Hello,

We maintain substations for a regional grid operator. Our technicians spend their nights driving to switchyards to read gauges, look for hot connections and press the odd reset button. We want a battery-driven inspection robot for this: a wheeled carrier with a six-axis arm, a gripper and cameras. We expect to put 40 a year into service.

It has to pass 800 mm gates and turn round in a 1.4 m wide bay with its arm folded. It crosses gravel and trench lids, so it needs 100 mm of ground clearance and must weigh less than 200 kg. It should patrol at 1 m/s and climb and hold on 15 degree ramps. It stays outdoors all year, from -20 to 40 °C, so IP54 please.

From 400 mm beside a cubicle, the gripper must reach buttons between 0.8 and 1.4 m above the ground. The arm is to be rated for 5 kg at its flange, gripper and cameras included, with an ISO 9409-1-50-4-M6 face.

A patrol takes four hours at 400 W on average, from 48 V. Our charging posts deliver 58 V and 20 A through two spring fingers, centred 157 and 210 mm above the ground, which stand 150 mm out from the post. One person must be able to change the battery with the robot on its wheels. An emergency stop to ISO 13850 must sit at least 600 mm above the ground.

We repair everything ourselves, so any joint of the arm must be repairable in our workshop from a small stock of spares.

This is a middle-priced machine: reliability comes first, but we compare offers. Our partner, a sheet-metal and machining shop, will build it. They have money only for simple tooling, and two fitters with hand tools and a small hoist.

Regards,
Substation maintenance

**Design reasoning**

**What the yard asks of the wheels**

I start with turning, because the bay is only 1.4 m wide. Car-like steering with a wheelbase near 580 mm and 35 degrees of lock turns about a point 578 / tan 35° = 825 mm from the rear axle's middle. With half the width added, it needs well over 2 m. So the carrier skid-steers: four fixed wheels, each side driven as one. The tyres and the lidar then stay within a circle of 1.18 m. The earthing braid at the tail makes it 1.26 m.

Skid steering sets the torque. At 160 kg, with friction of 0.7 on dry concrete and all the scrub sideways, each side must push 0.7 × 160 × 9.81 × 578 / (2 × 580) = 547 N. On a 180 mm wheel radius that is 98 N m. A 15 degree ramp takes only 406 N in all. Turning therefore decides the motor.

Four hub motors would save the chains. But the carrier has no springs, so on rough ground one wheel may carry its whole side, and each hub motor would have to give the full 98 N m. One motor a side, with a chain to both wheels, sends the torque to whichever tyre grips. I choose a 750 W servo with a 40 to 1 planetary gearbox. An 18-tooth sprocket drives a 23-tooth one on the axle below. That gives 105 N m rated, 160 N m peak and 1.1 m/s. The driver holds the peak to 125 N m, to spare the axle bearings. If the robot comes out at 175 kg, the turn takes 108 N m, which that limit still covers.

The gear motor is 270 mm long and the chassis only 404 mm wide inside, so two cannot lie end to end. The right one lies over the front axle and the left over the rear. The sides are then the same set of pieces, turned round.

At that limit the chain pulls 125 / 0.0466 = 2.7 kN, about 15% of an 08B chain's breaking load. The motor plate stands on four 24 mm steel spacers welded to the wall. The pull and its twist about the motor's axis put up to 0.96 kN on one of them. As a plain cantilever 61 mm long it sees 960 N × 61 mm / 1,357 mm³ = 43 MPa; the fatigue of its weld has to be worked out. The gearbox's output bearing takes the full pull too, which its supplier must confirm. The plate has slots to tension the short chain. The trailing axle slides 6.5 mm, which takes up one pitch of the long one.

Each 25 mm C45 axle runs in two 6205 bearings, 46 mm apart. The short chain pulls 43.5 mm inboard of the inner bearing, which bends the axle to about 80 MPa. With the whole side on one tyre, its outer end sees 785 × (0.7 × 180 + 42.5) / 1,534 = 86 MPa; fatigue at the keyseats is still to be calculated. At the motor's own peak of 160 N m, with half the torque passed on to the other wheel, the chains alone would load that bearing with about 7.1 kN against a static rating near 7.8 kN, and the tyre's side force in a turn could use up the rest. If the other wheel jammed and took all the torque, they would load it with about 8.1 kN, past that rating. So the driver stops at 125 N m, which brings the two loads down to 7.1 × 125 / 160 = 5.5 kN and 8.1 × 125 / 160 = 6.3 kN. On level ground the side force adds 0.7 × 40 × 9.81 × 180 / 46 = 1,075 N, which makes 7.4 kN at most. With the whole side on one tyre, a jam can still pass the rating, so this stays the weakest spot in the drive: before release it needs a bearing rated above 6.3 + 2.15 = 8.5 kN.

**A battery that leaves by the back door**

400 W for four hours is 1,600 Wh. A 48 V, 40 Ah lithium iron phosphate pack holds 1,920 Wh. At 20 kg it belongs low, and the gap between the axle ends takes a pack 240 mm wide with 12 mm to spare on each side. Loading from above would mean removing arm and deck. So it slides in from the rear on two runners, under two straps, into a blind-mate socket, and a hatch with four screws closes the bay.

Between -20 °C and a hot 70 °C inside, a 680 mm plastic case grows by over 4 mm. A hard stop on the hatch would either rattle or jam. Two rubber pads 25 mm thick, squeezed by 5 mm, follow it instead. They press with an estimated 340 N, so the hatch is 7.94 mm plate, to keep its foam seal flat.

**Two joints, used three times each**

A complete bought arm would be quick, but its joints usually go back to their maker for repair. I build the arm from cartridges: strain wave reducer, frameless motor, brake and motor encoder, which slide into a cast housing from the output side. The output's encoder ring and the drive board follow from the back.

Six different joints would fill the spares shelf. A single size is too heavy: the large drive's bought parts weigh 3.0 kg and the small one's 0.94 kg. Three large ones at the wrist, about 0.82 m out, would add 6.2 × 9.81 × 0.82 = 50 N m at the shoulder. So there are two sizes, three of each.

The links are 408 and 376 mm. For a button at 1.4 m, 400 mm from the tyres, the first wrist axis must stand 733 mm from the shoulder axis, and the links give 784 mm.

At full reach with 5 kg on the flange I estimate 122 N m at the shoulder. The size 25 reducer is rated at 87 N m and peaks at 200. Its motor gives 2.4 N m before a 100 to 1 ratio, and the 2.5 N m brake holds 250 N m at the output. The next reducer up would be rated for the hold, but would make every large joint bigger. As drawn, the arm takes the overload in moves and closes the brakes for long holds, which rests the motors but not the reducers. The small joints are rated at 10 N m and peak at 34; with the 5 kg centred about 70 mm in front of the flange the wrist needs about 10.9 N m, and more with the load out in the fingers. To be rated for 5 kg, both joint sizes must take the next reducer up; the arm's new size and weight have to be worked out.

The upper arm is an 88 mm tube with a 3 mm wall. At 200 N m it sees 200,000 / 16,460 = 12 MPa, or about 36 at a pin hole, against some 95 in fatigue. Ends are bonded and pinned, which keeps the axes parallel; the bond must be tested in heat and frost. Each large coupling has twelve radial M4 screws: 200 N m of twist at 50 mm radius is 333 N a screw, and the same moment in bending about twice that. Rubber bands or boots cover the heads.

Two power cores and a bus cable run through the hollow joints from board to board. The arm controller limits the current to 25 A, or 1,200 W. Camera and gripper cables run outside in three slack loops, because the small joints' 7 mm bore is full.

**Making forty a year**

The joint housings and the elbow are sand cast in A356 on one core each, then milled. Milling a large housing from solid would start from a block of about 6 kg, and die casting tools cannot pay back on 120 of each size. The caps are printed in nylon powder, which needs no tool. Bands and boots justify simple two-part rubber moulds. Shafts, flanges, casings and axle parts are turned.

The chassis is laser-cut steel: a bent 3.04 mm tub between 4.76 mm side plates, fillet welded and powder coated. The covers are 1.52 mm sheet, lapped downward over foam. The arm stands on a 12.7 mm aluminium deck, thick enough to take its M8 threads.

Reducers, motors, brakes, bearings, chains, wheels, sensors, gripper and battery are bought. So are the control units, which sit on one tray on rubber mounts; only the stop board, which shares out the 24 V, is our own. A two-channel safety relay drops two contactors in series and the gripper's 24 V, and so all drives, while the computers stay on.

**Putting it together**

The chassis is welded and coated first. Then come axles and sprockets, the battery bay, motors and chains, the nose, and the loaded tray. Deck and panels close the body, and battery and wheels follow. The arm is stacked from the foot outward. The joint caps go on once the boards are plugged together, and cameras and gripper come last. Beyond hand tools, clinch nuts need a press and the rotors' magnets a guide; whether two fitters with a small hoist suffice, the first robot must show. For a repair, cap, drive board and output encoder ring come off at the back. Then the coupling opens, the output flange is unscrewed, and the cartridge comes out whole.

**Against the brief**

- Gate: met, 720 mm over the tyres, with the gripper turned lengthwise. Bay: met by the carrier, 1.26 m with the braid; a folded pose for the arm and its outer cable loops has yet to be laid out and tried.
- Clearance: met, about 115 mm under the screw heads and side plates, less what the tyres sink; the earthing braid drags on purpose.
- Mass: about 160 kg estimated, perhaps 175 kg, both without the larger reducers; to be weighed.
- Speed: met, 1.1 m/s. Ramp: met; the brakes hold 2 × 66 / 0.18 = 733 N against 406 N.
- Buttons: met, up to about 470 mm from the tyres at 1.4 m, and further lower down.
- 5 kg at the flange: met for moves, missed as a continuous hold at full reach. About 2.3 kg in the fingers is within the wrist's rating, but at full reach not within the shoulder's.
- Tool face: met, with four M6 threads on a 50 mm circle, a 31.5 mm recess and a 6 mm pin.
- Four hours at 400 W: met by capacity until the pack has aged to 1,600 / 1,920 = 83% and must be replaced, but missed in hard frost: at -20 °C such cells give about two thirds, or 1,280 Wh. So the pack must be kept warm on patrol or hold 2,400 Wh. Cold running is to be tested.
- Charging post: met above freezing. The plates are centred at 157 and 210 mm and lie 107 mm behind the lidar's front, within the fingers' 150 mm. A full charge takes at least 40 / 20 = 2 hours. Such cells must not be charged below 0 °C, so the pack has a lock against it and a heater, which the post feeds first; how long the warming takes in hard frost has to be tested. Unless it holds 2,400 Wh, the pack must also stay warm throughout the patrol; whether the spare 1,920 - 1,600 = 320 Wh are enough for that has to be tested.
- Battery change on its wheels: met by layout; one person with 20 kg is to be tried.
- Stop button: height met, 670 mm; the rest of ISO 13850 is to be assessed. From the front the arm hides it, so the left side panel has another, 60 mm behind the body's front corner and 602 mm above the ground, where the shoulder turns 69 mm above it. The deck leaves no room higher up, and only 2 mm are to spare, which air-filled tyres will hardly leave. So this button needs a raised mount, and how far the tyres sink has to be measured. The right panel is the same piece turned round and has one near the tail. With the pendant's, all four lie in series.
- IP54 and -20 to 40 °C: to be tested. First the tub's two open 4 mm drains need filter plugs, and the battery bay a heat balance, as such cells bear about 60 °C, not 70.
- Workshop repair: met by layout, with two sizes of cartridge and drive board as spares.
- Price: not costed; quotes and shop hours must come before an offer.

A rigid carrier can lift a wheel on rough ground, and the outer cable loops can snag. Both stay open: the tipping limit with the arm out needs a sum, and the loops need guides. No fixed sensor looks backward, and those at the nose report only to the computer, so the robot could run into someone. Safe travel among people is missed: outdoor safety laser scanners at nose and tail must stop the wheels. Their fields must cover the measured braking distance at each speed, and shrink enough at a crawl for turning in the bay and docking. Their places, clear of the tyres, the charging post and the turning circle, and the safety controller that switches their fields by speed have to be worked out.

The model below still lacks:

- the safety scanners at nose and tail and their safety controller, without which no robot is released;
- the stronger inner axle bearings, the raised mount for the side stop button, the drains' filter plugs and the guides for the outer cable loops;
- the larger reducers, without which the arm's castings aren't ordered.

design.py (build123d, millimetres) builds the pieces and their assembly, and ends with product, the parts list, where each made piece names the folder of its shop programs. Its other words: bodies: what moves as one, the first standing still; joins: how the copies of a body hold; joints: a tree, each at 0 in the pose drawn; loops: pins that close a linkage; couples: gears, screws, belts and cables; rolls: how it runs on the floor; cables: drawn only; order: each copy with the way it comes from, and how far; show: about six seconds of the product at work; along: threaded on before the wire is fixed; yearly: how many are made in a year; spec: the ratings, loads, sizes and flows of such a product; drives: what moves each axis; tools: tool points with their payload. Part 1 of 4:

FILE: design.py
"""Substation inspection robot: a skid-steered carrier with a six-axis collaborative arm. The nose points to -y."""

import functools
import math
from types import SimpleNamespace as Sizes

from build123d import *


# ---------------------------------------------------------------- threads and fasteners
PITCH = {2.5: 0.45, 3: 0.5, 4: 0.7, 5: 0.8, 6: 1, 8: 1.25, 16: 1.5, 20: 2.5}
TAP_DRILL = {2.5: 2.05, 3: 2.5, 4: 3.3, 5: 4.2, 6: 5, 8: 6.8, 16: 14.5}
CLEAR = {2.5: 2.9, 3: 3.4, 4: 4.5, 5: 5.5, 6: 6.6, 8: 9}
CAP_HEAD = {2.5: (4.5, 2), 3: (5.5, 2.5), 4: (7, 3), 5: (8.5, 4), 6: (10, 5), 8: (13, 6)}  # ISO 4762: head, key
BUTTON_HEAD = {2.5: (4.7, 1.5, 1.5), 3: (5.7, 1.65, 2), 4: (7.6, 2.2, 2.5), 5: (9.5, 2.75, 3), 6: (10.5, 3.3, 4), 8: (14, 4.4, 5)}  # ISO 7380: head, height, key
CLINCH = {4: (5.4, 7.9, 2), 5: (6.4, 8.7, 2), 6: (8.7, 11, 4)}  # self-clinching nuts: hole, body, height
SUNK_HEAD = 2.24  # ISO 10642: head over thread
SUNK = 0.3  # countersunk heads lie this far under a round face
LEAD = 0.5  # lead-in chamfer
SLIP, TIGHT = 0.04, 0.006  # on the radius: the play of a spigot, the interference of a bearing on its journal (k6) and in a motor casing (J7)

# ---------------------------------------------------------------- arm
ARM_Y = -155  # J1 stands on the middle line
SHOULDER_HEIGHT, UPPER_ARM, FOREARM, ELBOW_OFFSET, FLANGE_REACH = 122, 408, 376, 121.5, 94
POSE = {"J1": -7, "J2": 26, "J3": -72, "J4": -41, "J5": -4, "J6": 0}  # from home, which is straight up
TRAVEL, RATIO = 175, 100  # each way from home; the controller keeps the arm off the carrier and off itself
RUNNING_GAP = 0.5  # between a housing's front and the next neck
SLANT = 16  # of the seam between housing and cap
GASKET, GASKET_SQUEEZE = 3, 1  # closed-cell foam under each cap
BEARING_FLOAT = 0.3  # the reducer places the motor shaft: its shoulder stands clear of the rear bearing
BAND_STRETCH, BOOT_STRETCH = 0.025, 0.05  # rubber is moulded so far under the size of its seat
SLIDE_RING, SEAL_LAND = 0.95, 1.2  # each joint turns on a PTFE ring, which an O-ring at rest presses into the housing's mouth
POWER_CORE, BUS_CABLE, BRAKE_LEAD = 2.6, 3, 1.4  # a single FEP core of 2.5 mm2; CAN with a 24 V pair; a twisted pair

# A joint's origin is where barrel and neck cross
LARGE = Sizes(
    name="Large", r=61, wall=4, front=-60, seam=52, top=83, crown=13, taper=2.5, blend=6, cap_wall=2.5,
    neck_r=58, neck=80, step_r=56, spigot_r=50, spigot=11.5, neck_floor=64.5, radial=4, radials=12, radial_length=12, pin=3, pin_length=10,
    size=25, seat=-41, flange_r=57.5, flange=9, bolt_r=51, bolt=4, bolts=12, bolt_length=20, body_r=45, body=27.5,
    output=-62, output_r=38, output_bolt_r=28.5, output_length=10, output_grip=5, input=-7.5, input_r=21, input_bolt_r=17.75, input_bolt=3, input_length=30, hollow_r=14.5,
    casing_flange=5, ring=10, stator_r=42.5, gap_r=31.5, rotor_r=25.5, rim=2.2, stack_z=-4, stack=23, winding=5.5,
    wall_z=26.5, back=35, bearing="6805", shoulder_r=14.4, shaft_bore_r=10.5, lead_r=37, lead=6,
    brake_r=33, brake=15, brake_bolt_r=28.5, brake_length=20, small=3, post_r=40, board_post=25, cap_post=40, board_r=47,
    tube_r=10, tube_wall=1.5, tube_stock_r=11, steady="6704", cord=2, groove_r=55, groove=2.65, plug_drop=10.5, way_r=52,
    rated=87, peak=200, speed=150, motor_torque=2.4, brake_torque=2.5, amps=15, grams=dict(case=1300, output=400, input=190, stack=330, windings=170, rotor=150, brake=260, disc=35, board=90, motor_ring=30, output_ring=36))
SMALL = Sizes(
    name="Small", r=40, wall=3.5, front=-52.5, seam=31.5, top=57, crown=7, taper=1.5, blend=3, cap_wall=2,
    neck_r=38, neck=49.5, step_r=36.5, spigot_r=32, spigot=8.5, neck_floor=39.5, radial=3, radials=8, radial_length=10, pin=2.5, pin_length=8,
    size=14, seat=-35.5, flange_r=37, flange=7, bolt_r=32, bolt=3, bolts=8, bolt_length=16, body_r=27, body=26,
    output=-54.5, output_r=22.5, output_bolt_r=17, output_length=8, output_grip=3.7, input=-3, input_r=13.5, input_bolt_r=10.5, input_bolt=2.5, input_length=20, hollow_r=7,
    casing_flange=3.5, ring=7, stator_r=25, gap_r=17.5, rotor_r=13, rim=1.6, stack_z=0.5, stack=14, winding=4,
    wall_z=20, back=26, bearing="6802", shoulder_r=8, shaft_bore_r=5.75, lead_r=22.3, lead=3.5,
    brake_r=20, brake=11, brake_bolt_r=17, brake_length=16, small=2.5, post_r=25, board_post=20, cap_post=25, board_r=29.5,
    tube_r=5, tube_wall=1.5, tube_stock_r=5.75, steady="6700", cord=1.5, groove_r=35, groove=2, plug_drop=3.5, way_r=33.7,
    rated=10, peak=34, speed=180, motor_torque=0.42, brake_torque=0.5, amps=5, grams=dict(case=430, output=130, input=70, stack=69, windings=43, rotor=49, brake=85, disc=12, board=35, motor_ring=8, output_ring=8))
# Bore, outside, width, inner ring; sealed, C3, drawn as two plain rings
BEARINGS = {"6805": (25, 37, 7, 28.8), "6802": (15, 24, 5, 17.9), "6704": (20, 27, 4, 23), "6700": (10, 15, 4, 12.2), "6205": (25, 52, 15, 33.6)}
ENCODER_HUB, ENCODER_GAP, ENCODER_HEIGHT, ENCODER_LIP, BOARD = 2.5, 0.5, 7, 0.8, 1.6
RING_ROOM = 0.75  # between the motor's encoder ring and the heads of the brake's screws
for j in (LARGE, SMALL):
    j.face = j.front - RUNNING_GAP  # where the next neck seats on the output flange
    j.mouth_r = j.flange_r + 0.2
    j.band_r = round(j.step_r * (1 - BAND_STRETCH), 1)
    j.casing_r = j.body_r + 2
    j.shoulder = j.seat + j.casing_flange
    j.ring_back = j.shoulder + j.ring
    j.journal_r, j.bearing_r, j.bearing_w = BEARINGS[j.bearing][0] / 2, BEARINGS[j.bearing][1] / 2, BEARINGS[j.bearing][2]
    j.drum = j.input + j.input_length - 1.4 * j.input_bolt
    j.encoder = j.back + j.brake + 0.5
    j.board = j.back + j.board_post
    j.flat = j.journal_r - 0.5
    j.stud = 2 * j.small - 1.5
    j.plug_z = j.top - j.cap_wall - j.plug_drop
    j.steady_back = j.drum - 2  # the cable tube's bearing lies inside the motor shaft's drum
    j.steady_z = j.steady_back - BEARINGS[j.steady][2]
    j.tube_end = j.encoder + ENCODER_HEIGHT - ENCODER_LIP
    j.motor_lead = j.lead - 1.2
    j.motor_plug = j.lead_r - 3.3 * j.motor_lead
    j.radial_angles = [(k + 0.5) * 360 / j.radials for k in range(j.radials)]
    j.slot = j.spigot / 2 + j.pin / 2 + 0.5
PIN_ANGLE, BOARD_POSTS, CAP_POSTS, BRAKE_BOLTS, LEAD_ANGLE, RING_SCREW_ANGLE = 90, (30, 150, 270), (90, 210, 330), (0, 120, 240), 180, 120
PIN_PLAY, RING_SCREW = 0.05, (2.5, 4)

FOOT_R, FOOT_FLANGE, FOOT_BOLT_R, FOOT_COUNTERBORE, FOOT_PIN = 85, 20, 74, 8.5, 6
FOOT_HEIGHT = SHOULDER_HEIGHT + LARGE.face
FOOT_BOLTS, FOOT_PINS, FOOT_SOCKET_ANGLE, FOOT_SOCKET_Z, FOOT_SOCKET = (45, 135, 225, 315), (0, 100), 165, 10, 16
UPPER_TUBE_R, FORE_TUBE_R, TUBE_WALL, END_FLANGE, END_PILOT, BOOT = 44, 36, 3, 5, 25, 14
GLUE_LINE, LINK_PIN, LINK_PIN_AT, LINK_PIN_ANGLE = 0.1, (3, 10), 6, 180  # the links are bonded with epoxy, and a pin at each end of a tube keeps the axes parallel
UPPER_TUBE = UPPER_ARM - 2 * (LARGE.neck + END_FLANGE)
ELBOW_DEPTH = ELBOW_OFFSET + LARGE.face  # from its coupling face to the forearm's axis
ELBOW_OUTLET, ELBOW_SOCKET, ELBOW_OUTLET_R, ELBOW_NECK_R, ELBOW_WALL = 84, 20, 40.5, 57.5, 4.5
FORE_TUBE = FOREARM - SMALL.neck - END_FLANGE - (ELBOW_OUTLET - ELBOW_SOCKET)
# Sections of the elbow: a point on the inside of the bend, one on the outside, and the half width
ELBOW_ROWS = [((57.7, -12), (-57.7, -12), 57.7), ((58, -13.5), (-54, -30), 56), ((58.5, -15), (-36, -55), 50), ((59.3, -17), (-4, -75), 43), ((60.5, -19), (31, -91), 40),
              ((62, 40 - ELBOW_DEPTH), (62, -40 - ELBOW_DEPTH), 40)]
# Tool flange to ISO 9409-1-50-4-M6
TOOL_R, TOOL_BOSS_R, TOOL_BOSS, TOOL_RECESS_R, TOOL_RECESS, TOOL_BOLT_R, TOOL_PIN, TOOL_FLOOR = 38.5, 31.5, 3, 15.75, 6, 25, 6, 13
TOOL_LENGTH = FLANGE_REACH + SMALL.face
TOOL_BOLTS, TOOL_SOCKET_Z = (45, 135, 225, 315), -19
TOOL_BOARD, TOOL_BOARD_EAR, TOOL_BOARD_BOLTS = (24, 28, 9), 2, [(0, -20), (0, 20)]  # inside the flange

# Wrist cluster: origin on the flange's face, z toward the finger tips, x toward the camera
BRACKET_T, BRACKET_X, IMAGER_T = 4.76, 46, 2.66
CAMERA_KNEE, CAMERA_TAB, CAMERA_TILT, CAMERA_AT, CAMERA = 101, 47, 60, 33, (27, 90, 25)
IMAGER_KNEE, IMAGER_TAB, IMAGER_TILT, IMAGER_AT, IMAGER, IMAGER_BOLT_Z = 96, 27, CAMERA_TILT, 5, (46, 34, 23), 75  # it looks the same way as the camera
ARM_WIDTH, HUB_Z, HUB = 34, 56, (30, 32, 24)
ADAPTER_R, ADAPTER, ADAPTER_COUNTERBORE, GRIPPER_BOLTS = 37.5, 14, 6.5, (20, 160, 200, 340)
GRIPPER_BOLT_R, GRIPPER_BASE, GRIPPER_TOP, GRIPPER_TIP, GRIPPER_SWING = 31, 34, 63, 157, 46
OUTER_PIVOT, INNER_PIVOT, LINK = (30.6, 50), (12.7, 56), (-4.7, 57)


def polar(r, angle):
    return r * math.cos(math.radians(angle)), r * math.sin(math.radians(angle))


def circle_of(r, angles, z=0, down=False):
    """Places on a bolt circle, facing up or down."""
    return [Pos(*polar(r, a), z) * Rot(180 * down, 0, 0) for a in angles]


def evenly(count, start=0):
    return [start + k * 360 / count for k in range(count)]


def around(r, angles, z):
    """Places on a cylinder, facing outward."""
    return [Rot(0, 0, a) * Pos(r, 0, z) * Rot(0, 90, 0) for a in angles]


def half_section(points):
    """The face to revolve about z, from (radius, z) corners; a third number chamfers that corner."""
    return Plane.XZ * Face(Wire.make_polygon(chamfered(points)))


def chamfered(points):
    out = []
    for before, corner, after in zip(points[-1:] + points[:-1], points, points[1:] + points[:1]):
        here = Vector(*corner[:2])
        ends = [here + (Vector(*p[:2]) - here).normalized() * corner[2] for p in (before, after)] if len(corner) > 2 else [here]
        out += [(p.X, p.Y) for p in ends]
    return out


def rounded(points, plane=Plane.XY):
    """A face from corners; a third number rounds that corner."""
    face = Face(Wire.make_polygon([p[:2] for p in points]))
    for p in points:
        if len(p) > 2 and p[2]:
            face = face.fillet_2d(p[2], [face.vertices().sort_by_distance(p[:2])[0]])
    return plane * face


def bend_radius(t):
    return t if t < 4 else 7.5


def folded(points, t, plane):
    """Section of a bent sheet; the metal lies left of the line through the points."""
    line, r = [Vector(*p) for p in points], bend_radius(t)
    ways = [(b - a).normalized() for a, b in zip(line, line[1:])]
    near, far = [], []
    for p, a, b in zip(line, ways[:1] + ways, ways + ways[-1:]):
        turn = a.cross(b).Z
        q = p + Vector(-a.Y - b.Y, a.X + b.X) * (t / (1 + a.dot(b)))
        near.append((p.X, p.Y, 0 if abs(turn) < 1e-6 else r + t if turn > 0 else r))
        far.append((q.X, q.Y, 0 if abs(turn) < 1e-6 else r if turn > 0 else r + t))
    return rounded(near + far[::-1], plane)


def rod(r, z0, z1, mode=Mode.ADD):
    with Locations((0, 0, (z0 + z1) / 2)):
        Cylinder(r, abs(z1 - z0), mode=mode)


def block(x0, x1, y0, y1, z0, z1, mode=Mode.ADD):
    with Locations(((x0 + x1) / 2, (y0 + y1) / 2, (z0 + z1) / 2)):
        Box(abs(x1 - x0), abs(y1 - y0), abs(z1 - z0), mode=mode)


HOLE_TABLE = []  # every hole as it is drawn; the drill jigs are made from it


def bore(places, d, depth):
    with Locations(*places):
        Cylinder(d / 2, depth, align=(Align.CENTER, Align.CENTER, Align.MAX), mode=Mode.SUBTRACT)


def holes(places, d, depth, kind="through"):
    """Holes, each down the z axis of its place; kind: through, blind, flat, or with "reamed", "tapped" or (after bending) "drilled" before it."""
    HOLE_TABLE.extend(Sizes(place=place, d=d, depth=depth, kind=kind) for place in places)
    bore(places, d, depth)


def threaded(places, size, depth):
    holes(places, size, depth, "tapped through")


def tapped(places, size, depth):
    """Blind threads, drilled two pitches deeper."""
    holes(places, size, depth, "tapped blind")
    bore(places, TAP_DRILL[size], depth + 2 * PITCH[size])


def countersunk(places, d):
    HOLE_TABLE.extend(Sizes(place=place, d=d, depth=d / 2, kind="countersink") for place in places)
    with Locations(*places), Locations((0, 0, 1)):
        Cone(1, d / 2 + 1, d / 2, align=(Align.CENTER, Align.CENTER, Align.MAX), mode=Mode.SUBTRACT)


def neck_holes(j, place):
    """Countersunk screw holes of a coupling whose face lies at that place, and the open slot that takes the spigot's pin."""
    spots = [place * p for p in around(j.step_r, j.radial_angles, -j.spigot / 2)]
    holes(spots, CLEAR[j.radial], j.step_r - j.spigot_r + 1)
    countersunk(spots, SUNK_HEAD * j.radial + 2 * SUNK)
    with Locations(place * Rot(0, 0, PIN_ANGLE)):
        block(j.spigot_r - 1, j.step_r + 1, -(j.pin + PIN_PLAY) / 2, (j.pin + PIN_PLAY) / 2, -j.slot, 0, Mode.SUBTRACT)


def spigot_holes(j, z):
    """Threads and the pin hole of a spigot whose shoulder lies at z."""
    reach = j.radial_length + SUNK - (j.step_r - j.spigot_r)
    tapped(around(j.spigot_r, j.radial_angles, z - j.spigot / 2), j.radial, round(reach + 1.6 * PITCH[j.radial], 1))
    holes(around(j.spigot_r, [PIN_ANGLE], z - j.spigot / 2), j.pin, j.pin_length - (j.step_r - j.spigot_r) + 1.5, "reamed blind")


# ---------------------------------------------------------------- joint pieces
def neck_place(j):
    return Pos(j.neck, 0, 0) * Rot(0, 90, 0)


def seam_place(j, lift=0):
    return Pos(0, 0, j.seam) * Rot(0, -SLANT, 0) * Pos(0, 0, lift)


def cut_at(place, keep):
    split(bisect_by=Plane(place), keep=keep)


def housing_skin(j):
    """Barrel and neck with their blend, both overlong."""
    with BuildPart() as skin:
        Cylinder(j.r, 4 * j.r, rotation=(0, 0, 180))
        Cylinder(j.neck_r, 2 * j.r, rotation=(0, 90, 0), align=(Align.CENTER, Align.CENTER, Align.MIN))
        fillet([e for e in skin.edges() if e.geom_type == GeomType.BSPLINE], j.blend)
    return skin.part


def housing_room(j):
    """The cored hollow behind the ring that carries the drive."""
    with BuildPart() as room:
        Cylinder(j.neck_r - j.wall - 0.5, j.neck_floor + 0.5, rotation=(0, 90, 0), align=(Align.CENTER, Align.CENTER, Align.MIN))
        cut_at(Pos(0, 0, j.ring_back), Keep.TOP)
        revolve(rounded([(0, j.ring_back), (j.wall - j.r, j.ring_back, j.wall - 1.5), (j.wall - j.r, 2 * j.r), (0, 2 * j.r)], Plane.XZ), Axis.Z)
    return room.part


def neck_cut(j):
    """Bore for the next spigot and step for the band, from the coupling face."""
    floor = j.neck_floor - j.neck
    return [(0, floor), (j.spigot_r, floor), (j.spigot_r, 0, LEAD), (j.step_r, 0), (j.step_r, -j.spigot), (j.r + 9, -j.spigot), (j.r + 9, 2 * j.r), (0, 2 * j.r)]


def housing(j):
    skin, room = housing_skin(j), housing_room(j)
    with BuildPart() as part:
        add(skin)
        add(room, mode=Mode.SUBTRACT)
        cut_at(seam_place(j), Keep.BOTTOM)
        mouth = [(0, -3 * j.r), (2 * j.r, -3 * j.r), (2 * j.r, j.front), (j.mouth_r, j.front, LEAD), (j.mouth_r, j.shoulder), (j.casing_r, j.shoulder), (j.casing_r, j.ring_back + 1), (0, j.ring_back + 1)]
        revolve(half_section(mouth), Axis.Z, mode=Mode.SUBTRACT)
        revolve(neck_place(j) * half_section(neck_cut(j)), Axis.X, mode=Mode.SUBTRACT)
        threaded(circle_of(j.bolt_r, evenly(j.bolts, 180 / j.bolts), j.shoulder, down=True), j.bolt, j.ring)
        neck_holes(j, neck_place(j))
    return part.part


def cap(j):
    low, rim, t = j.seam - j.r / 2, seam_place(j, GASKET - GASKET_SQUEEZE), j.cap_wall
    knee, post_top = j.seam - j.r / 3, j.back + j.cap_post
    with BuildPart() as part:
        revolve(rounded([(0, low), (j.r, low), (j.r, j.seam, 2 * j.r), (j.r - j.taper, j.top, j.crown), (0, j.top)], Plane.XZ), Axis.Z)
        revolve(rounded([(0, low), (j.r - j.wall, low), (j.r - j.wall, knee), (j.r - j.taper - t, j.top - t, j.crown - t), (0, j.top - t)], Plane.XZ), Axis.Z, mode=Mode.SUBTRACT)
        cut_at(rim, Keep.TOP)
        with Locations(*circle_of(j.post_r, CAP_POSTS)):
            rod(CAP_HEAD[j.small][0] / 2 + 1.8, post_top, j.top - t / 2)
        holes(circle_of(j.post_r, CAP_POSTS, j.top), CLEAR[j.small], j.top - post_top)
        holes(circle_of(j.post_r, CAP_POSTS, j.top), CAP_HEAD[j.small][0] + 0.8, j.top - post_top - 3)
        holes([Pos(0, 0, j.top)], round(0.9 * j.r), 0.6)  # recess for the badge
    return part.part


def gasket(j):
    stretch = 1 / math.cos(math.radians(SLANT))
    with BuildPart() as part:
        with BuildSketch():
            Ellipse((j.r - 0.3) * stretch, j.r - 0.3)
            Ellipse((j.r - j.wall) * stretch, j.r - j.wall, mode=Mode.SUBTRACT)
        extrude(amount=GASKET)
    return part.part


def casing_profile(j):
    step, shoulder, lip = j.seat + j.body + 1, j.stack_z + j.stack, j.wall_z + j.bearing_w
    outside, seat_r = j.casing_r - SLIP, j.bearing_r - TIGHT
    return [(j.body_r, j.seat, LEAD), (j.flange_r - 0.1, j.seat, 0.3), (j.flange_r - 0.1, j.shoulder, 0.3), (outside, j.shoulder), (outside, step + 2), (j.stator_r + 3, step + 5), (j.stator_r + 3, j.back, LEAD),
            (j.bearing_r - 1.5, j.back), (j.bearing_r - 1.5, lip), (seat_r, lip), (seat_r, j.wall_z, LEAD), (j.stator_r - 0.9, j.wall_z), (j.stator_r - 0.9, shoulder),
            (j.stator_r + 0.03, shoulder), (j.stator_r + 0.03, step, LEAD), (j.body_r, step)]


def casing(j):
    with BuildPart() as part:
        revolve(half_section(casing_profile(j)), Axis.Z)
        holes(circle_of(j.bolt_r, evenly(j.bolts, 180 / j.bolts), j.seat, down=True), CLEAR[j.bolt], j.casing_flange)
        threaded(circle_of(j.brake_bolt_r, BRAKE_BOLTS, j.back), j.small, j.back - j.wall_z)
        tapped(circle_of(j.post_r, BOARD_POSTS + CAP_POSTS, j.back), j.small, j.stud + 0.8)
        holes(circle_of(j.lead_r, [LEAD_ANGLE], j.back), j.lead, j.back - j.wall_z)
    return part.part


def shaft_profile(j):
    cup, collar, end = j.input - 4.5, j.stack_z - 2, j.encoder + ENCODER_HUB
    seat_r, brake_r = j.journal_r + TIGHT, j.journal_r - 0.02
    steady_r, relief_r, relief = BEARINGS[j.steady][1] / 2 - TIGHT, BEARINGS[j.steady][3] / 2 + 0.4, j.steady_back + 0.5
    return [(j.input_r, cup, LEAD), (j.rotor_r + 2.5, cup, 0.3), (j.rotor_r + 2.5, collar), (j.rotor_r - 0.03, collar), (j.rotor_r - 0.03, j.drum, 0.3), (j.shoulder_r, j.drum), (j.shoulder_r, j.wall_z - BEARING_FLOAT),
            (seat_r, j.wall_z - BEARING_FLOAT), (seat_r, j.back), (brake_r, j.back + 0.3), (brake_r, end, 0.3), (j.shaft_bore_r, end),
            (j.shaft_bore_r, relief), (relief_r, relief), (relief_r, j.steady_back), (steady_r, j.steady_back), (steady_r, j.input, 0.3), (j.input_r, j.input)]


def motor_shaft(j):
    with BuildPart() as part:
        revolve(half_section(shaft_profile(j)), Axis.Z)
        holes(circle_of(j.input_bolt_r, evenly(6), j.input, down=True), CLEAR[j.input_bolt], j.drum - j.input)
        block(j.flat, j.r, -j.r, j.r, j.back + 0.5, j.top, Mode.SUBTRACT)  # flat for the brake's hub
    return part.part


def output_profile(j):
    rim, groove, recess, end = j.face + 4.8, j.face + SEAL_LAND, j.output + 2.3, j.face - j.spigot
    return [(j.tube_r, end, LEAD), (j.spigot_r - SLIP, end, LEAD), (j.spigot_r - SLIP, j.face), (j.flange_r, j.face), (j.flange_r, groove), (j.groove_r, groove), (j.groove_r, groove + j.groove),
            (j.flange_r, groove + j.groove), (j.flange_r, rim, 0.3), (j.body_r + 0.8, rim), (j.body_r + 0.8, recess), (j.output_r, recess, LEAD), (j.output_r, j.output), (j.tube_r, j.output, 0.3)]


def output_flange(j):
    end = j.face - j.spigot
    with BuildPart() as part:
        revolve(half_section(output_profile(j)), Axis.Z)
        bolts = circle_of(j.output_bolt_r, evenly(j.bolts), end, down=True)
        holes(bolts, CLEAR[j.bolt], j.output - end)
        holes(bolts, CAP_HEAD[j.bolt][0] + 1, j.output - j.output_grip - end, "flat")
        spigot_holes(j, j.face)
    return part.part


def tube(r, wall, length):
    with BuildPart() as part:
        with BuildSketch():
            Circle(r)
            Circle(r - wall, mode=Mode.SUBTRACT)
        extrude(amount=length)
    return part.part


def cable_tube_profile(j):
    """Its shoulder seats on the output flange; its rear journal slides into the bearing and carries the output encoder's ring."""
    bore_r, glued_r, journal_r, front, journal = j.tube_r - j.tube_wall, j.tube_r - 0.02, j.tube_r - 0.005, j.face - j.spigot, j.steady_z - 1
    return [(bore_r, front), (glued_r, front, 0.3), (glued_r, j.output), (j.tube_stock_r, j.output), (j.tube_stock_r, journal), (journal_r, journal), (journal_r, j.tube_end, 0.3), (bore_r, j.tube_end)]


def cable_tube(j):
    with BuildPart() as part:
        revolve(half_section(cable_tube_profile(j)), Axis.Z)
    return part.part


def band(j):
    with BuildPart() as part:
        revolve(rounded([(j.band_r, -j.spigot), (j.neck_r + 1, -j.spigot, 0.8), (j.neck_r + 1, -0.2, 0.8), (j.band_r, -0.2)], Plane.XZ), Axis.Z)
    return part.part


def reducer_case(j):
    top = j.output + 3
    with BuildPart() as part:
        revolve(half_section([(j.output_r + 0.4, top), (j.body_r, top, 0.8), (j.body_r, j.seat - j.flange), (j.flange_r, j.seat - j.flange, 0.3), (j.flange_r, j.seat), (j.body_r - 0.01, j.seat),
                              (j.body_r - 0.01, j.seat + j.body, 0.8), (j.hollow_r + 3.4, j.seat + j.body), (j.hollow_r + 3.4, j.seat - 2), (j.output_r + 0.4, j.seat - 2)]), Axis.Z)
        holes(circle_of(j.bolt_r, evenly(j.bolts, 180 / j.bolts), j.seat), CLEAR[j.bolt], j.flange)
    return part.part


def reducer_output(j):
    with BuildPart() as part:
        revolve(half_section([(j.hollow_r + 3.4, j.output), (j.output_r - 0.01, j.output, LEAD), (j.output_r - 0.01, j.seat - 2.3), (j.hollow_r + 3.4, j.seat - 2.3)]), Axis.Z)
        holes(circle_of(j.output_bolt_r, evenly(j.bolts), j.output, down=True), j.bolt, 2 * j.bolt)
    return part.part


def wave_generator(j):
    step = j.seat + j.body + 0.4
    with BuildPart() as part:
        revolve(half_section([(j.hollow_r, j.output + 1), (j.hollow_r + 3, j.output + 1), (j.hollow_r + 3, step), (j.input_r - 0.01, step), (j.input_r - 0.01, j.input, 0.3), (j.hollow_r, j.input)]), Axis.Z)
        holes(circle_of(j.input_bolt_r, evenly(6), j.input), j.input_bolt, 5)
    return part.part


def stator(j):
    with BuildPart() as part:
        with BuildSketch(Plane.XY.offset(j.stack_z)):
            Circle(j.stator_r)
            Circle(j.gap_r, mode=Mode.SUBTRACT)
            with PolarLocations(j.gap_r, 18):
                Rectangle(2.4, 1.2, mode=Mode.SUBTRACT)
        extrude(amount=j.stack)
    return part.part


def windings(j):
    outer, inner = j.stator_r - j.rim, j.gap_r + 1.3
    with BuildPart() as part:
        for z, way in ((j.stack_z, -1), (j.stack_z + j.stack, 1)):
            tip = z + way * j.winding
            revolve(half_section([(inner, z), (outer, z), (outer, tip, 1.2), (inner, tip, 1.2)]), Axis.Z)
            with Locations((0, 0, tip)), PolarLocations((outer + inner) / 2, 18, 10):
                Box(outer - inner + 2, 0.9, j.winding, mode=Mode.SUBTRACT)
    return part.part


def rotor(j):
    with BuildPart() as part:
        with BuildSketch(Plane.XY.offset(j.stack_z - 2)):
            Circle(j.gap_r - 0.6)
            Circle(j.rotor_r, mode=Mode.SUBTRACT)
            with PolarLocations(j.gap_r - 0.6, 20):
                Rectangle(4, 0.5, mode=Mode.SUBTRACT)
        extrude(amount=j.stack + 4)
    return part.part


def brake(j):
    disc_r, top = j.brake_bolt_r - 3, j.back + j.brake
    with BuildPart() as part:
        revolve(half_section([(j.journal_r + 3.4, j.back), (j.brake_r, j.back), (j.brake_r, top, 0.5), (j.journal_r + 3.4, top), (j.journal_r + 3.4, j.back + 4.3),
                              (disc_r + 0.5, j.back + 4.3), (disc_r + 0.5, j.back + 1.7), (j.journal_r + 3.4, j.back + 1.7)]), Axis.Z)
        holes(circle_of(j.brake_bolt_r, BRAKE_BOLTS, top), CLEAR[j.small], j.brake)
    return part.part


def brake_disc(j):
    with BuildPart() as part:
        rod(j.journal_r + 3, j.back + 0.5, j.back + j.brake - 1)
        rod(j.brake_bolt_r - 3, j.back + 2, j.back + 4)
        with BuildSketch():
            Circle(j.journal_r)
            with Locations((j.flat + 0.02, 0)):
                Rectangle(j.r, j.r, align=(Align.MIN, Align.CENTER), mode=Mode.SUBTRACT)
        extrude(amount=j.top, mode=Mode.SUBTRACT)
    return part.part


def motor_ring(j):
    with BuildPart() as part:
        rod(j.brake_bolt_r - CAP_HEAD[j.small][0] / 2 - RING_ROOM, j.encoder, j.encoder + ENCODER_HUB)
        rod(j.journal_r + 0.01, j.encoder, j.board, Mode.SUBTRACT)
    return part.part


def ring_screw_place(j):
    """Where the head of the set screw lies that holds the output ring on the cable tube."""
    return around(j.tube_r + RING_SCREW[1], [RING_SCREW_ANGLE], (j.encoder + ENCODER_HUB + ENCODER_GAP + j.tube_end) / 2 + 0.2)[0]


def output_ring(j):
    """Its lip seats on the tube's end, which sets the gap to the read head."""
    low, top, outer, lip_r = j.encoder + ENCODER_HUB + ENCODER_GAP, j.encoder + ENCODER_HEIGHT, j.brake_bolt_r - 6.7, j.tube_r - j.tube_wall + 0.2
    with BuildPart() as part:
        revolve(half_section([(j.tube_r, low), (outer, low), (outer, top), (lip_r, top), (lip_r, j.tube_end), (j.tube_r, j.tube_end)]), Axis.Z)
        holes([ring_screw_place(j) * Pos(0, 0, outer - j.tube_r - RING_SCREW[1])], RING_SCREW[0], outer - j.tube_r + 0.5)
    return part.part


def drive_board(j):
    """A bought ring-shaped motor driver: two read heads below, bridge, chips and capacitors above, and a notch for the motor's and the brake's leads."""
    top, k, heads_r, notch = j.board + BOARD, j.board_r / LARGE.board_r, j.brake_bolt_r - 3, 0.6 * j.lead + 1.2
    with BuildPart() as part:
        with BuildSketch(Plane.XY.offset(j.board)):
            Circle(j.board_r)
            Circle(j.tube_r + 1.5, mode=Mode.SUBTRACT)
            with Locations(*[polar(j.post_r, a) for a in BOARD_POSTS]):
                Circle(CLEAR[j.small] / 2, mode=Mode.SUBTRACT)
            with Locations(*[polar(j.post_r, a) for a in CAP_POSTS]):
                Circle(j.small + 1.2, mode=Mode.SUBTRACT)
        extrude(amount=BOARD)
        block(-j.r, -j.motor_plug, -notch, notch, j.board, top, Mode.SUBTRACT)
        block(j.tube_r + 2, heads_r, -2, 2, j.encoder + ENCODER_HEIGHT + ENCODER_GAP, j.board)
        block(heads_r - 3, heads_r, -2, 2, j.encoder + ENCODER_HUB + ENCODER_GAP, j.board)
        with Locations(*[Rot(0, 0, LEAD_ANGLE + a) * Pos(r * k, 0, top + 0.5) for a in (-19, 19) for r in (28, 34.5, 41)]):
            Box(6 * k, 5 * k, 1)
        with Locations((0, -24 * k, top + 0.7), (0, 24 * k, top + 0.7)):
            Box(11 * k, 11 * k, 1.4)
        with Locations(*[(*polar(37 * k, a), top + 3.5 * k) for a in (112, 128, 232, 248)]):
            Cylinder(4 * k, 7 * k)
    return part.part


def joint_plug(j):
    """Keyed power and bus terminal on the drive board."""
    k = j.board_r / LARGE.board_r
    with BuildPart() as part:
        block(23 * k, 35 * k, -10 * k, 10 * k, j.board + BOARD, j.plug_z + BUS_CABLE / 2 + 1)
        block(26 * k, 32 * k, -2 * k, 2 * k, j.plug_z + BUS_CABLE / 2, j.top, Mode.SUBTRACT)
    return part.part


def motor_plug(j):
    """The keyed plug of the motor's and the brake's leads, in its socket on top of the drive board."""
    top = j.plug_z + j.motor_lead / 2 + 1
    with BuildPart() as part:
        block(-j.motor_plug, -j.tube_r - 2.5, -0.8 * j.lead - 1, 0.8 * j.lead + 1, j.board + BOARD, top)
        block(-j.tube_r - 5, 0, -1, 1, top - 1, top, Mode.SUBTRACT)
    return part.part


def slide_ring(j):
    return tube(j.mouth_r, SLIDE_RING, j.groove - 0.15)


def make_large_housing(): return housing(LARGE)
def make_small_housing(): return housing(SMALL)
def make_large_cap(): return cap(LARGE)
def make_small_cap(): return cap(SMALL)
def make_large_gasket(): return gasket(LARGE)
def make_small_gasket(): return gasket(SMALL)
def make_large_motor_casing(): return casing(LARGE)
def make_small_motor_casing(): return casing(SMALL)
def make_large_motor_shaft(): return motor_shaft(LARGE)
def make_small_motor_shaft(): return motor_shaft(SMALL)
def make_large_output_flange(): return output_flange(LARGE)
def make_small_output_flange(): return output_flange(SMALL)
def make_large_cable_tube(): return cable_tube(LARGE)
def make_small_cable_tube(): return cable_tube(SMALL)
def make_large_band(): return band(LARGE)
def make_small_band(): return band(SMALL)


# ---------------------------------------------------------------- links
def foot_profile():
    j = LARGE
    return [(j.spigot_r, 0, LEAD), (FOOT_R, 0, LEAD), (FOOT_R, FOOT_FLANGE, 1.5), (j.neck_r + 3, FOOT_FLANGE), (j.neck_r + 1, FOOT_FLANGE + 2), (j.neck_r + 1, FOOT_HEIGHT - j.spigot),
            (j.step_r, FOOT_HEIGHT - j.spigot), (j.step_r, FOOT_HEIGHT), (j.spigot_r, FOOT_HEIGHT, LEAD)]


def make_foot():
    with BuildPart() as part:
        revolve(half_section(foot_profile()), Axis.Z)
        bolts = circle_of(FOOT_BOLT_R, FOOT_BOLTS, FOOT_FLANGE)
        holes(bolts, CLEAR[8], FOOT_FLANGE)
        holes(bolts, 14.5, FOOT_COUNTERBORE, "flat")
        holes(circle_of(FOOT_BOLT_R, FOOT_PINS, 0, down=True), FOOT_PIN + 0.1, 10, "blind")
        socket = around(FOOT_R, [FOOT_SOCKET_ANGLE], FOOT_SOCKET_Z)
        holes(socket, TAP_DRILL[FOOT_SOCKET], FOOT_R - LARGE.spigot_r + 1)
        tapped(socket, FOOT_SOCKET, 14)
        neck_holes(LARGE, Pos(0, 0, FOOT_HEIGHT))
    return part.part


def tube_end_profile(j, tube_r):
    inside, pilot, lining, tip = min(j.spigot_r - j.radial_length - 1, tube_r - 8), tube_r - TUBE_WALL - GLUE_LINE, tube_r - 7, END_FLANGE + END_PILOT
    return [(inside, -j.spigot, LEAD), (j.spigot_r - SLIP, -j.spigot, LEAD), (j.spigot_r - SLIP, 0), (j.step_r, 0), (j.step_r, END_FLANGE, LEAD), (pilot, END_FLANGE), (pilot, tip, LEAD),
            (lining, tip, LEAD), (lining, END_FLANGE), (inside, END_FLANGE - 1)]


def link_pin_places(r, heights, angle=LINK_PIN_ANGLE):
    return [place for z in heights for place in around(r, [angle], z)]


def tube_end(j, tube_r):
    with BuildPart() as part:
        revolve(half_section(tube_end_profile(j, tube_r)), Axis.Z)
        spigot_holes(j, 0)
        holes(link_pin_places(tube_r - TUBE_WALL - GLUE_LINE, [END_FLANGE + LINK_PIN_AT]), LINK_PIN[0], 5, "reamed through")
    return part.part


def link_tube(r, length):
    with BuildPart() as part:
        add(tube(r, TUBE_WALL, length))
        holes(link_pin_places(r, [LINK_PIN_AT, length - LINK_PIN_AT]), LINK_PIN[0], TUBE_WALL + 1, "reamed through")
    return part.part


def make_upper_arm_end(): return tube_end(LARGE, UPPER_TUBE_R)
def make_forearm_end(): return tube_end(SMALL, FORE_TUBE_R)
def make_upper_arm_tube(): return link_tube(UPPER_TUBE_R, UPPER_TUBE)
def make_forearm_tube(): return link_tube(FORE_TUBE_R, FORE_TUBE)


def make_boot():
    j, r = LARGE, UPPER_TUBE_R
    cuff, lip = (round(seat * (1 - BOOT_STRETCH), 1) for seat in (j.step_r, r))
    with BuildPart() as part:
        revolve(rounded([(cuff, -j.spigot), (j.neck_r + 1, -j.spigot, 0.8), (j.neck_r + 1, END_FLANGE + 4, 5), (r + 1.5, BOOT), (lip, BOOT), (lip, BOOT - 3), (cuff, END_FLANGE + 1.5, 2)], Plane.XZ), Axis.Z)
    return part.part


def elbow_body(wall=0):
    """The elbow's skin, or with a wall its hollow; the coupling face is at z = 0 and the forearm leaves along x."""
    sections = []
    for inner, outer, half in ELBOW_ROWS:
        a, b = Vector(inner[0], 0, inner[1]), Vector(outer[0], 0, outer[1])
        across = (a - b).normalized()
        plane = Plane((a + b) / 2, across, across.cross(Vector(0, 1, 0)))
        sections.append(Wire([Edge.make_ellipse((a - b).length / 2 - wall, half - wall, plane)]))
    return Solid.make_loft(sections)


OUTLET = Pos(ELBOW_OUTLET, 0, -ELBOW_DEPTH) * Rot(0, 90, 0)
FORE_TUBE_SEAT = OUTLET * Pos(0, 0, -ELBOW_SOCKET) * Rot(0, 0, 180)


def make_elbow():
    j, first, last = LARGE, ELBOW_ROWS[0][0][1], ELBOW_ROWS[-1][0][0] - ELBOW_OUTLET
    with BuildPart() as part:
        add(elbow_body())
        add(elbow_body(ELBOW_WALL), mode=Mode.SUBTRACT)
        revolve(half_section([(j.spigot_r, 0, LEAD), (j.step_r, 0), (j.step_r, -j.spigot), (ELBOW_NECK_R, -j.spigot), (ELBOW_NECK_R, first), (j.spigot_r, first)]), Axis.Z)
        socket = [(FORE_TUBE_R + GLUE_LINE, 0, LEAD), (ELBOW_OUTLET_R, 0), (ELBOW_OUTLET_R, last), (ELBOW_OUTLET_R - 2, last - 3), (FORE_TUBE_R - 3, last - 3), (FORE_TUBE_R - 3, -ELBOW_SOCKET), (FORE_TUBE_R + GLUE_LINE, -ELBOW_SOCKET)]
        revolve(OUTLET * half_section(socket), Axis((0, 0, -ELBOW_DEPTH), (1, 0, 0)))
        neck_holes(j, Pos(0, 0, 0))
        holes([FORE_TUBE_SEAT * p for p in link_pin_places(ELBOW_OUTLET_R, [LINK_PIN_AT])], LINK_PIN[0], ELBOW_OUTLET_R - FORE_TUBE_R + 1, "reamed through")
    return part.part


TOOL_NECK = Pos(0, 0, -TOOL_LENGTH) * Rot(180, 0, 0)


def tool_flange_profile():
    j = SMALL
    return [(0, -TOOL_RECESS), (TOOL_RECESS_R, -TOOL_RECESS), (TOOL_RECESS_R, 0, LEAD), (TOOL_BOSS_R, 0, LEAD), (TOOL_BOSS_R, -TOOL_BOSS), (TOOL_R, -TOOL_BOSS, 1), (TOOL_R, j.spigot - TOOL_LENGTH),
            (j.step_r, j.spigot - TOOL_LENGTH), (j.step_r, -TOOL_LENGTH), (j.spigot_r, -TOOL_LENGTH, LEAD), (j.spigot_r, -TOOL_FLOOR), (0, -TOOL_FLOOR)]


def make_tool_flange():
    with BuildPart() as part:
        revolve(half_section(tool_flange_profile()), Axis.Z)
        threaded(circle_of(TOOL_BOLT_R, TOOL_BOLTS), 6, TOOL_FLOOR)
        holes(circle_of(TOOL_BOLT_R, [0]), TOOL_PIN, 8, "reamed blind")
        threaded(around(TOOL_R, [0], TOOL_SOCKET_Z), 8, TOOL_R - SMALL.spigot_r + 1)
        tapped([Pos(*at, -TOOL_FLOOR) * Rot(180, 0, 0) for at in TOOL_BOARD_BOLTS], 4, 7)
        neck_holes(SMALL, TOOL_NECK)
    return part.part


def make_tool_board():
    """A bought potted board with two ears; the arm's cables plug into its top and the socket's lead into its side."""
    w, d, h = TOOL_BOARD
    with BuildPart() as part:
        with BuildSketch():
            RectangleRounded(w, d, 2)
        extrude(amount=h)
        with BuildSketch():
            SlotCenterPoint((0, 0), TOOL_BOARD_BOLTS[1], 10)
        extrude(amount=TOOL_BOARD_EAR)
        block(-3, 3, -6, 6, h, h + 4)
        holes([Pos(*at, TOOL_BOARD_EAR) for at in TOOL_BOARD_BOLTS], CLEAR[4], TOOL_BOARD_EAR)
    return part.part


# ---------------------------------------------------------------- wrist cluster
CAMERA_SEAT = Pos(BRACKET_X, 0, CAMERA_KNEE) * Rot(0, CAMERA_TILT - 90, 0)  # x runs along the tab, z off its front
IMAGER_SEAT = Pos(-BRACKET_X - IMAGER_T, 0, IMAGER_KNEE) * Rot(0, IMAGER_TILT - 90, 0)
CAMERA_BOLTS = [CAMERA_SEAT * Pos(CAMERA_AT, y, 0) * Rot(180, 0, 0) for y in (-10, 10)]
IMAGER_BOLTS = [IMAGER_SEAT * Pos(17, y, -IMAGER_T) * Rot(180, 0, 0) for y in (-10, 10)]
IMAGER_BRACKET_BOLTS = [Pos(-BRACKET_X - IMAGER_T, y, IMAGER_BOLT_Z) * Rot(0, -90, 0) for y in (-10, 10)]
HUB_BOLTS = [Pos(BRACKET_T - BRACKET_X, y, HUB_Z) * Rot(0, 90, 0) for y in (-10, 10)]


def make_camera_bracket():
    up = polar(CAMERA_TAB, 90 - CAMERA_TILT)
    line = [(-BRACKET_X, IMAGER_BOLT_Z + 8), (-BRACKET_X, 0), (BRACKET_X, 0), (BRACKET_X, CAMERA_KNEE), (BRACKET_X + up[0], CAMERA_KNEE + up[1])]
    with BuildPart() as part:
        extrude(folded(line, BRACKET_T, Plane.XZ), ARM_WIDTH / 2, both=True)
        with BuildSketch():
            Circle(TOOL_BOSS_R + 2)
        extrude(amount=BRACKET_T)
        holes([Pos(0, 0, BRACKET_T)], 2 * TOOL_RECESS_R + 0.5, BRACKET_T)
        holes(circle_of(TOOL_BOLT_R, TOOL_BOLTS + (0,), BRACKET_T), CLEAR[6], BRACKET_T, "drilled through")
        holes(CAMERA_BOLTS + HUB_BOLTS, CLEAR[3], BRACKET_T)
        threaded([p * Pos(0, 0, -IMAGER_T) for p in IMAGER_BRACKET_BOLTS], 3, BRACKET_T)
    return part.part


def make_imager_bracket():
    x, tab = -BRACKET_X - IMAGER_T, polar(IMAGER_TAB, 90 - IMAGER_TILT)
    with BuildPart() as part:
        extrude(folded([(x + tab[0], IMAGER_KNEE + tab[1]), (x, IMAGER_KNEE), (x, IMAGER_BOLT_Z - 6)], IMAGER_T, Plane.XZ), ARM_WIDTH / 2, both=True)
        holes(IMAGER_BOLTS + IMAGER_BRACKET_BOLTS, CLEAR[3], IMAGER_T)
    return part.part


def adapter_profile():
    spigot = -BRACKET_T - 4
    return [(10, spigot, LEAD), (TOOL_RECESS_R - 0.02, spigot, LEAD), (TOOL_RECESS_R - 0.02, 0), (ADAPTER_R, 0, 3.5), (ADAPTER_R, ADAPTER, LEAD), (TOOL_RECESS_R, ADAPTER, LEAD), (TOOL_RECESS_R, ADAPTER - 4), (10, ADAPTER - 4)]


def make_gripper_adapter():
    with BuildPart() as part:
        revolve(half_section(adapter_profile()), Axis.Z)
        holes(circle_of(TOOL_BOLT_R, TOOL_BOLTS, ADAPTER), CLEAR[6], ADAPTER)
        holes(circle_of(TOOL_BOLT_R, TOOL_BOLTS, ADAPTER), 11, ADAPTER_COUNTERBORE, "flat")
        holes(circle_of(TOOL_BOLT_R, [0], 0, down=True), TOOL_PIN + 0.1, 7, "blind")
        threaded(circle_of(GRIPPER_BOLT_R, GRIPPER_BOLTS, ADAPTER), 4, ADAPTER)
    return part.part


def pins_across(points, r, x0, x1, mode=Mode.ADD):
    with Locations(*[Pos((x0 + x1) / 2, y, z) * Rot(0, 90, 0) for y, z in points]):
        Cylinder(r, abs(x1 - x0), mode=mode)


def far_end(pivot):
    return pivot[0] + LINK[0], pivot[1] + LINK[1]


def make_gripper_body():
    with BuildPart() as part:
        revolve(half_section([(0, -3), (TOOL_RECESS_R - 0.02, -3, LEAD), (TOOL_RECESS_R - 0.02, 0), (ADAPTER_R, 0, LEAD), (ADAPTER_R, 16), (ADAPTER_R - 1, 17), (ADAPTER_R, 18), (ADAPTER_R, GRIPPER_BASE, 3), (0, GRIPPER_BASE)]), Axis.Z)
        extrude(rounded([(-30, GRIPPER_BASE), (30, GRIPPER_BASE), (38, 44, 6), (38, 57, 5), (14, GRIPPER_TOP + 2, 6), (-14, GRIPPER_TOP + 2, 6), (-38, 57, 5), (-38, 44, 6)], Plane.YZ), 19, both=True)
        block(-13, 13, -50, 50, GRIPPER_BASE + 2, 80, Mode.SUBTRACT)
        block(-5.5, 5.5, -31, 31, 24, 80, Mode.SUBTRACT)
        pins_across([(s * y, z) for y, z in (OUTER_PIVOT, INNER_PIVOT) for s in (-1, 1)], 3.03, -20, 20, Mode.SUBTRACT)
        bolts = circle_of(GRIPPER_BOLT_R, GRIPPER_BOLTS, GRIPPER_BASE)
        holes(bolts, CLEAR[4], GRIPPER_BASE)
        holes(bolts, 8, GRIPPER_BASE - 12)
    return part.part


def link_bars(points):
    for side in (6.3, -12.7):
        with BuildPart(mode=Mode.PRIVATE) as bar:
            for a, b in zip(points, points[1:]):
                with BuildSketch(Plane.YZ.offset(side)):
                    SlotCenterPoint(((a[0] + b[0]) / 2, (a[1] + b[1]) / 2), b, 11)
                extrude(amount=6.4)
        add(bar.part)


def make_gripper_outer_link():
    y, z = OUTER_PIVOT
    with BuildPart() as part:
        link_bars([OUTER_PIVOT, (55, 70), far_end(OUTER_PIVOT)])
        pins_across([OUTER_PIVOT], 3, -19.5, 19.5)
        pins_across([far_end(OUTER_PIVOT)], 3, -13.2, 13.2)
        with BuildSketch(Plane.YZ):  # worm wheel sector, drawn to its pitch line
            with Locations(OUTER_PIVOT):
                Circle(y - 0.4)
            Polygon((y + 3, z + 3), (-5, z + 3), (-5, z - 24), (y - 14, z - 24), (y + 3, z - 4), align=None, mode=Mode.INTERSECT)
        extrude(amount=5, both=True)
    return part.part


def make_gripper_inner_link():
    with BuildPart() as part:
        link_bars([INNER_PIVOT, far_end(INNER_PIVOT)])
        pins_across([far_end(INNER_PIVOT)], 3, -13.2, 13.2)
        pins_across([INNER_PIVOT], 3, 12, 19.5)
        pins_across([INNER_PIVOT], 3, -19.5, -12)
    return part.part


def make_gripper_finger():
    (y0, z0), (y1, z1) = far_end(INNER_PIVOT), far_end(OUTER_PIVOT)
    with BuildPart() as part:
        extrude(rounded([(y0 - 6, z0 - 5, 2), (y1 + 5, z1 - 8, 4), (y1 + 7, z1 + 4, 4), (13, z0 + 13, 8), (7, GRIPPER_TIP, 2), (0.4, GRIPPER_TIP), (0.4, z0 + 7), (y0 - 6, z0 + 7)], Plane.YZ), 6, both=True)
        pins_across([(y0, z0), (y1, z1)], 3.03, -7, 7, Mode.SUBTRACT)
    return part.part


def make_camera():
    tall, wide, deep = CAMERA
    with BuildPart() as part:
        with BuildSketch():
            RectangleRounded(tall, wide, 9)
        extrude(amount=deep)
        fillet(part.faces().sort_by(Axis.Z)[-1].edges(), 1.5)
        holes([Pos(0, y, deep) for y in (-32, -11, 18, 32)], 10, 1)
        holes([Pos(0, y, 0) * Rot(180, 0, 0) for y in (-10, 10)], 3, 6)
    return part.part


def make_thermal_imager():
    long, wide, high = IMAGER
    with BuildPart() as part:
        block(-long / 2, long / 2, -wide / 2, wide / 2, 0, high)
        fillet(part.edges().filter_by(Axis.Z), 3)
        rod(9.5, high, high + 3)
        holes([Pos(0, 0, high + 3)], 14, 1.5)
        holes([Pos(17 - IMAGER_AT, y, 0) * Rot(180, 0, 0) for y in (-10, 10)], 3, 6)
    return part.part


def make_microphone_hub():
    deep, wide, long = HUB
    with BuildPart() as part:
        block(-long / 2, long / 2, -wide / 2, wide / 2, 0, deep)
        chamfer(part.faces().sort_by(Axis.Z)[-1].edges(), 4)
        with Locations((-3, -6), (3, 6)):
            rod(4.5, deep - 1, deep + 9)
        holes([Pos(0, y, 0) * Rot(180, 0, 0) for y in (-10, 10)], 3, 6)
    return part.part


def panel_socket(thread, r, height, depth):
    with BuildPart() as part:
        with BuildSketch():
            RegularPolygon(r, 6, major_radius=False)
        extrude(amount=3)
        rod(r - 1, 3, height)
        rod(thread / 2, -depth, 0)
    return part.part


def strap(r, width, eye):
    """Hook-and-loop strap round a tube, with a loop for the cables toward x."""
    with BuildPart() as part:
        with BuildSketch():
            Circle(r + 2.5)
            with Locations((r + eye, 0)):
                Circle(eye + 2)
                Circle(eye, mode=Mode.SUBTRACT)
            Circle(r, mode=Mode.SUBTRACT)
        extrude(amount=width)
    return part.part


# ---------------------------------------------------------------- carrier
CHAIN_PITCH, CHAIN_ROLLER, AXLE_TEETH, MOTOR_TEETH, LONG_LINKS, SHORT_LINKS = 12.7, 8.51, 23, 18, 114, 42  # 08B-1
WHEEL_R, TYRE_WIDTH, TRACK, RIM_R, RIM_WIDTH, TREAD_PITCHES = 180, 140, 580, 76, 110, 20
AXLE_Y = (LONG_LINKS - AXLE_TEETH) * CHAIN_PITCH / 4
SHEET, TUB_T, SIDE_T, DECK_T, STRAP_T, TRAY_T = 1.52, 3.04, 4.76, 12.7, 1.9, 4.76
SIDE_X, FLOOR_Z, END_Y, CHIN_Z, NOSE_Y, CHASSIS_TOP, NOSE_SLOPE = 207, 118, 400, 242, 465, 438, 43
BODY_X, BODY_Y, BODY_TOP, SKIRT_Z, NOSE_Z, LIP_Z, FASCIA_TOP, TAIL_Z, RETURN = 215, 330, 632, 373, 454, 303, 320, 446, 22
INSIDE_X, DECK_Z, FALL = SIDE_X - SIDE_T, BODY_TOP - SHEET, math.tan(math.radians(NOSE_SLOPE))
POST, POST_Y, POST_FOOT, POST_BOLT_Z, PANEL_BOLT_Z = 30, 309, 380, (393, 424), (468, 598)
POST_X, POST_FACE = INSIDE_X - POST / 2, POST_Y + POST / 2
BEARER, BEARER_Y, BEARER_Z, BUFFER, BUFFER_X, TRAY_X, TRAY_Y = 20, 272, 392, 20, 150, 168, 288
TRAY_Z = BEARER_Z + BEARER / 2 + BUFFER + TRAY_T

SIDE_TOP_BOLTS, END_TOP_BOLTS, TOP_BOLT_INSET = (-240, 0, 240), (-130, 0, 130), 13
FASCIA_BOLTS, LIP_BOLTS, TAIL_BOLTS, WING_BOLT = [(s * 193, z) for s in (-1, 1) for z in (255, 290)], [(-150, 312), (150, 312)], [(-150, 292), (150, 292)], (352, 400)
SLOT, NOSE_WAYS, NOSE_WAY = (150, 18), (0, -62), 12  # in the fascia and the tub, for the scanners' cables
SHELF_Z, SHELF_BACK, SHELF_FRONT, SHELF_TIP, SHELF_EDGE, SHELF_BOLTS, SHELF_GRIP = 282, 66, 54, 576, 6, [(-40, 265), (40, 265)], 9
SLOT_Z = SHELF_Z + SLOT[1] / 2
LIDAR_Y, LIDAR_R, LIDAR_H, LIDAR_WINDOW, LIDAR_PINS = -526, 54.5, 80, (20, 58), (-40, 40)
SCANNER_Z, SCANNER, SCANNER_BOLTS, SCANNER_TAB, SCANNER_PLUG = 368, 44, [(-15, 0), (15, 0)], 34, 14
DOCK_Y, DOCK_Z, DOCK_BACK, DOCK_FRONT, DOCK_WALL, DOCK_BOLTS = 470, (128, 240), 66, 53, 5, [(s * 76, z) for s in (-1, 1) for z in (145, 222)]
DOCK_SEAT = END_Y + GASKET - GASKET_SQUEEZE  # on a foam seal
CONTACT, CONTACT_Z, CONTACT_STUDS = (96, 46), (157, 210), (-25, 25)
CONTACT_SPACER_R = 4  # a brass spacer carries each nut's force through the nylon wall
LUG_PALM, LUG_T, LUG_REACH, LUG_BARREL = 9.5, 1.7, 18.25, (5.5, 8)  # ring terminal M5 for 4 to 6 mm2
LAMP_X, LAMP_Z, LAMP, LAMP_BOLTS = 150, 208, (78, 16, 8), (-28, 28)
# The battery slides in from the rear on two runners and under two straps; pads on the hatch press it against its stop and into its socket
HATCH_FACE, PAD, PAD_SQUEEZE, PAD_X = END_Y + GASKET - GASKET_SQUEEZE, (25, 25, 25), 5, 100  # the pads follow the pack's plastic case through frost and heat
BATTERY, BATTERY_PLAY, BATTERY_BACK, BATTERY_STRAP_Y, BATTERY_STRAP, BATTERY_BOLT_X = (240, 680, 88), 1, HATCH_FACE - PAD[2] + PAD_SQUEEZE, 170, 30, 140
RUNNER, RUNNER_X, RUNNER_BOLTS = (20, 670, 16), 90, (-300, 0, 300)
TUB_FLOOR, BATTERY_FRONT = FLOOR_Z + TUB_T, BATTERY_BACK - BATTERY[1]
BATTERY_Z, RUNNER_Y, STRAP_HEIGHT = TUB_FLOOR + RUNNER[2], BATTERY_FRONT + RUNNER[1] / 2 + 2, RUNNER[2] + BATTERY[2] + BATTERY_PLAY
HATCH_Z = FLOOR_Z + 63
HATCH, HATCH_T, HATCH_WAY, HATCH_BOLT = (330, 110), 7.94, (246, 92), (148, 31)
BATTERY_STOP, BATTERY_STOP_BOLTS = (140, 36, 94), (54, 22)
BATTERY_SOCKET, BATTERY_SOCKET_BOLT, BATTERY_SOCKET_FLANGE = (76, 30, 14, 30), 46, 5.2  # wide, high, into the pack, behind the stop
TOW_EYES = (170, 263)  # in the tail wall
EARTH_BOLT, TRAY_EARTHS, DECK_EARTH = (185, 432), [(120, 262), (-120, 262)], (-120, 250)
SLIDE_STRIP = (18, 400, 2)  # under the lower run of each long chain
SKIRT_SEAL = (9, 14)  # sponge strip inside each side panel, which the chassis wall squeezes
END_SEAL, NOSE_SQUEEZE, TAIL_SQUEEZE = 10, 5, 1.5  # foam under each edge of the front panel and the tail cover, which the chassis wall squeezes
SHOE_Y, SHOE_BOLTS, SHOE_BOLT_Z, SHOE_T, SHOE_WIDTH = -53, (-18, 18), 334, 24, 64  # the shoe guides the long chain's upper run
PENDANT, PENDANT_X, PENDANT_FOOT, PENDANT_TILT, STAND_WIDTH, STAND_LEG_Y, STAND_BOLTS = (280, 112, 42), -60, (255, 638), 27, 200, 186, [(-70, 164), (70, 164)]
MAGNET_R, MAGNET, MAGNETS = 21.5, 6, [(-65, -40), (65, -40)]  # on the pendant's back
PENDANT_STOP_AT, PENDANT_KEY_AT = (124, -30), (120, -56)  # its own stop button, and the enabling switch on its back
BUNDLE_R, OUTER_CABLE, WRAP = 3.6, 5.5, (19, 25)  # three cables side by side, and the tape wound round them
ANTENNA_AT, ANTENNA, DECK_GLAND_AT = (-148, 287), (62, 36, 27), (-70, -25)
STOP_BUTTON_AT, STOP_BUTTON_RECESS = (150, 140), (40, 8)  # upright on the deck, 670 above the ground (ISO 13850)
DECK_SEAL, DECK_GAP = (3, 9), 2  # sponge strip round the deck's edge, which the panels squeeze
PANEL_GASKET, PANEL_SEAT = 1.5, 1.2  # rubber washer under each fitting, free and squeezed
PANEL_HOLE, FAN_CUT, FAN_BOLT = 22.3, 62, 36  # 22.3: IEC 60947-5-1 panel hole
REAR = {"Reset button": (0, 590), "Release button": (-55, 575), "Isolator": (0, 520), "Charge socket": (55, 505), "Arm gland": (-55, 512), "Pendant gland": (55, 575)}
FAN_X, FAN_Z = 122, 548  # one fan blows in and the other out

# Wheel drive, measured outward from the middle of the robot
AXLE_NUT, AXLE_R, AXLE_IN, AXLE_COLLAR, AXLE_THREAD, AXLE_END = 20, 12.5, 132, 189.6, 299, 331
INNER_BEARING, OUTER_BEARING, SEAL_AT, AXLE_BEARING = 194, 240, 259, BEARINGS["6205"][2]
AXLE_PILOT_R, AXLE_FLANGE_R, AXLE_FLANGE, AXLE_BOLT_R, AXLE_HOUSING_END, CIRCLIP_GROOVE = 31, 55, 9, 45, 266, (27.5, 2.15)
AXLE_TRAVEL, NUT_RING = 6.5, 6.35  # the trailing axle slides in slots, which takes up one pitch of the long chain
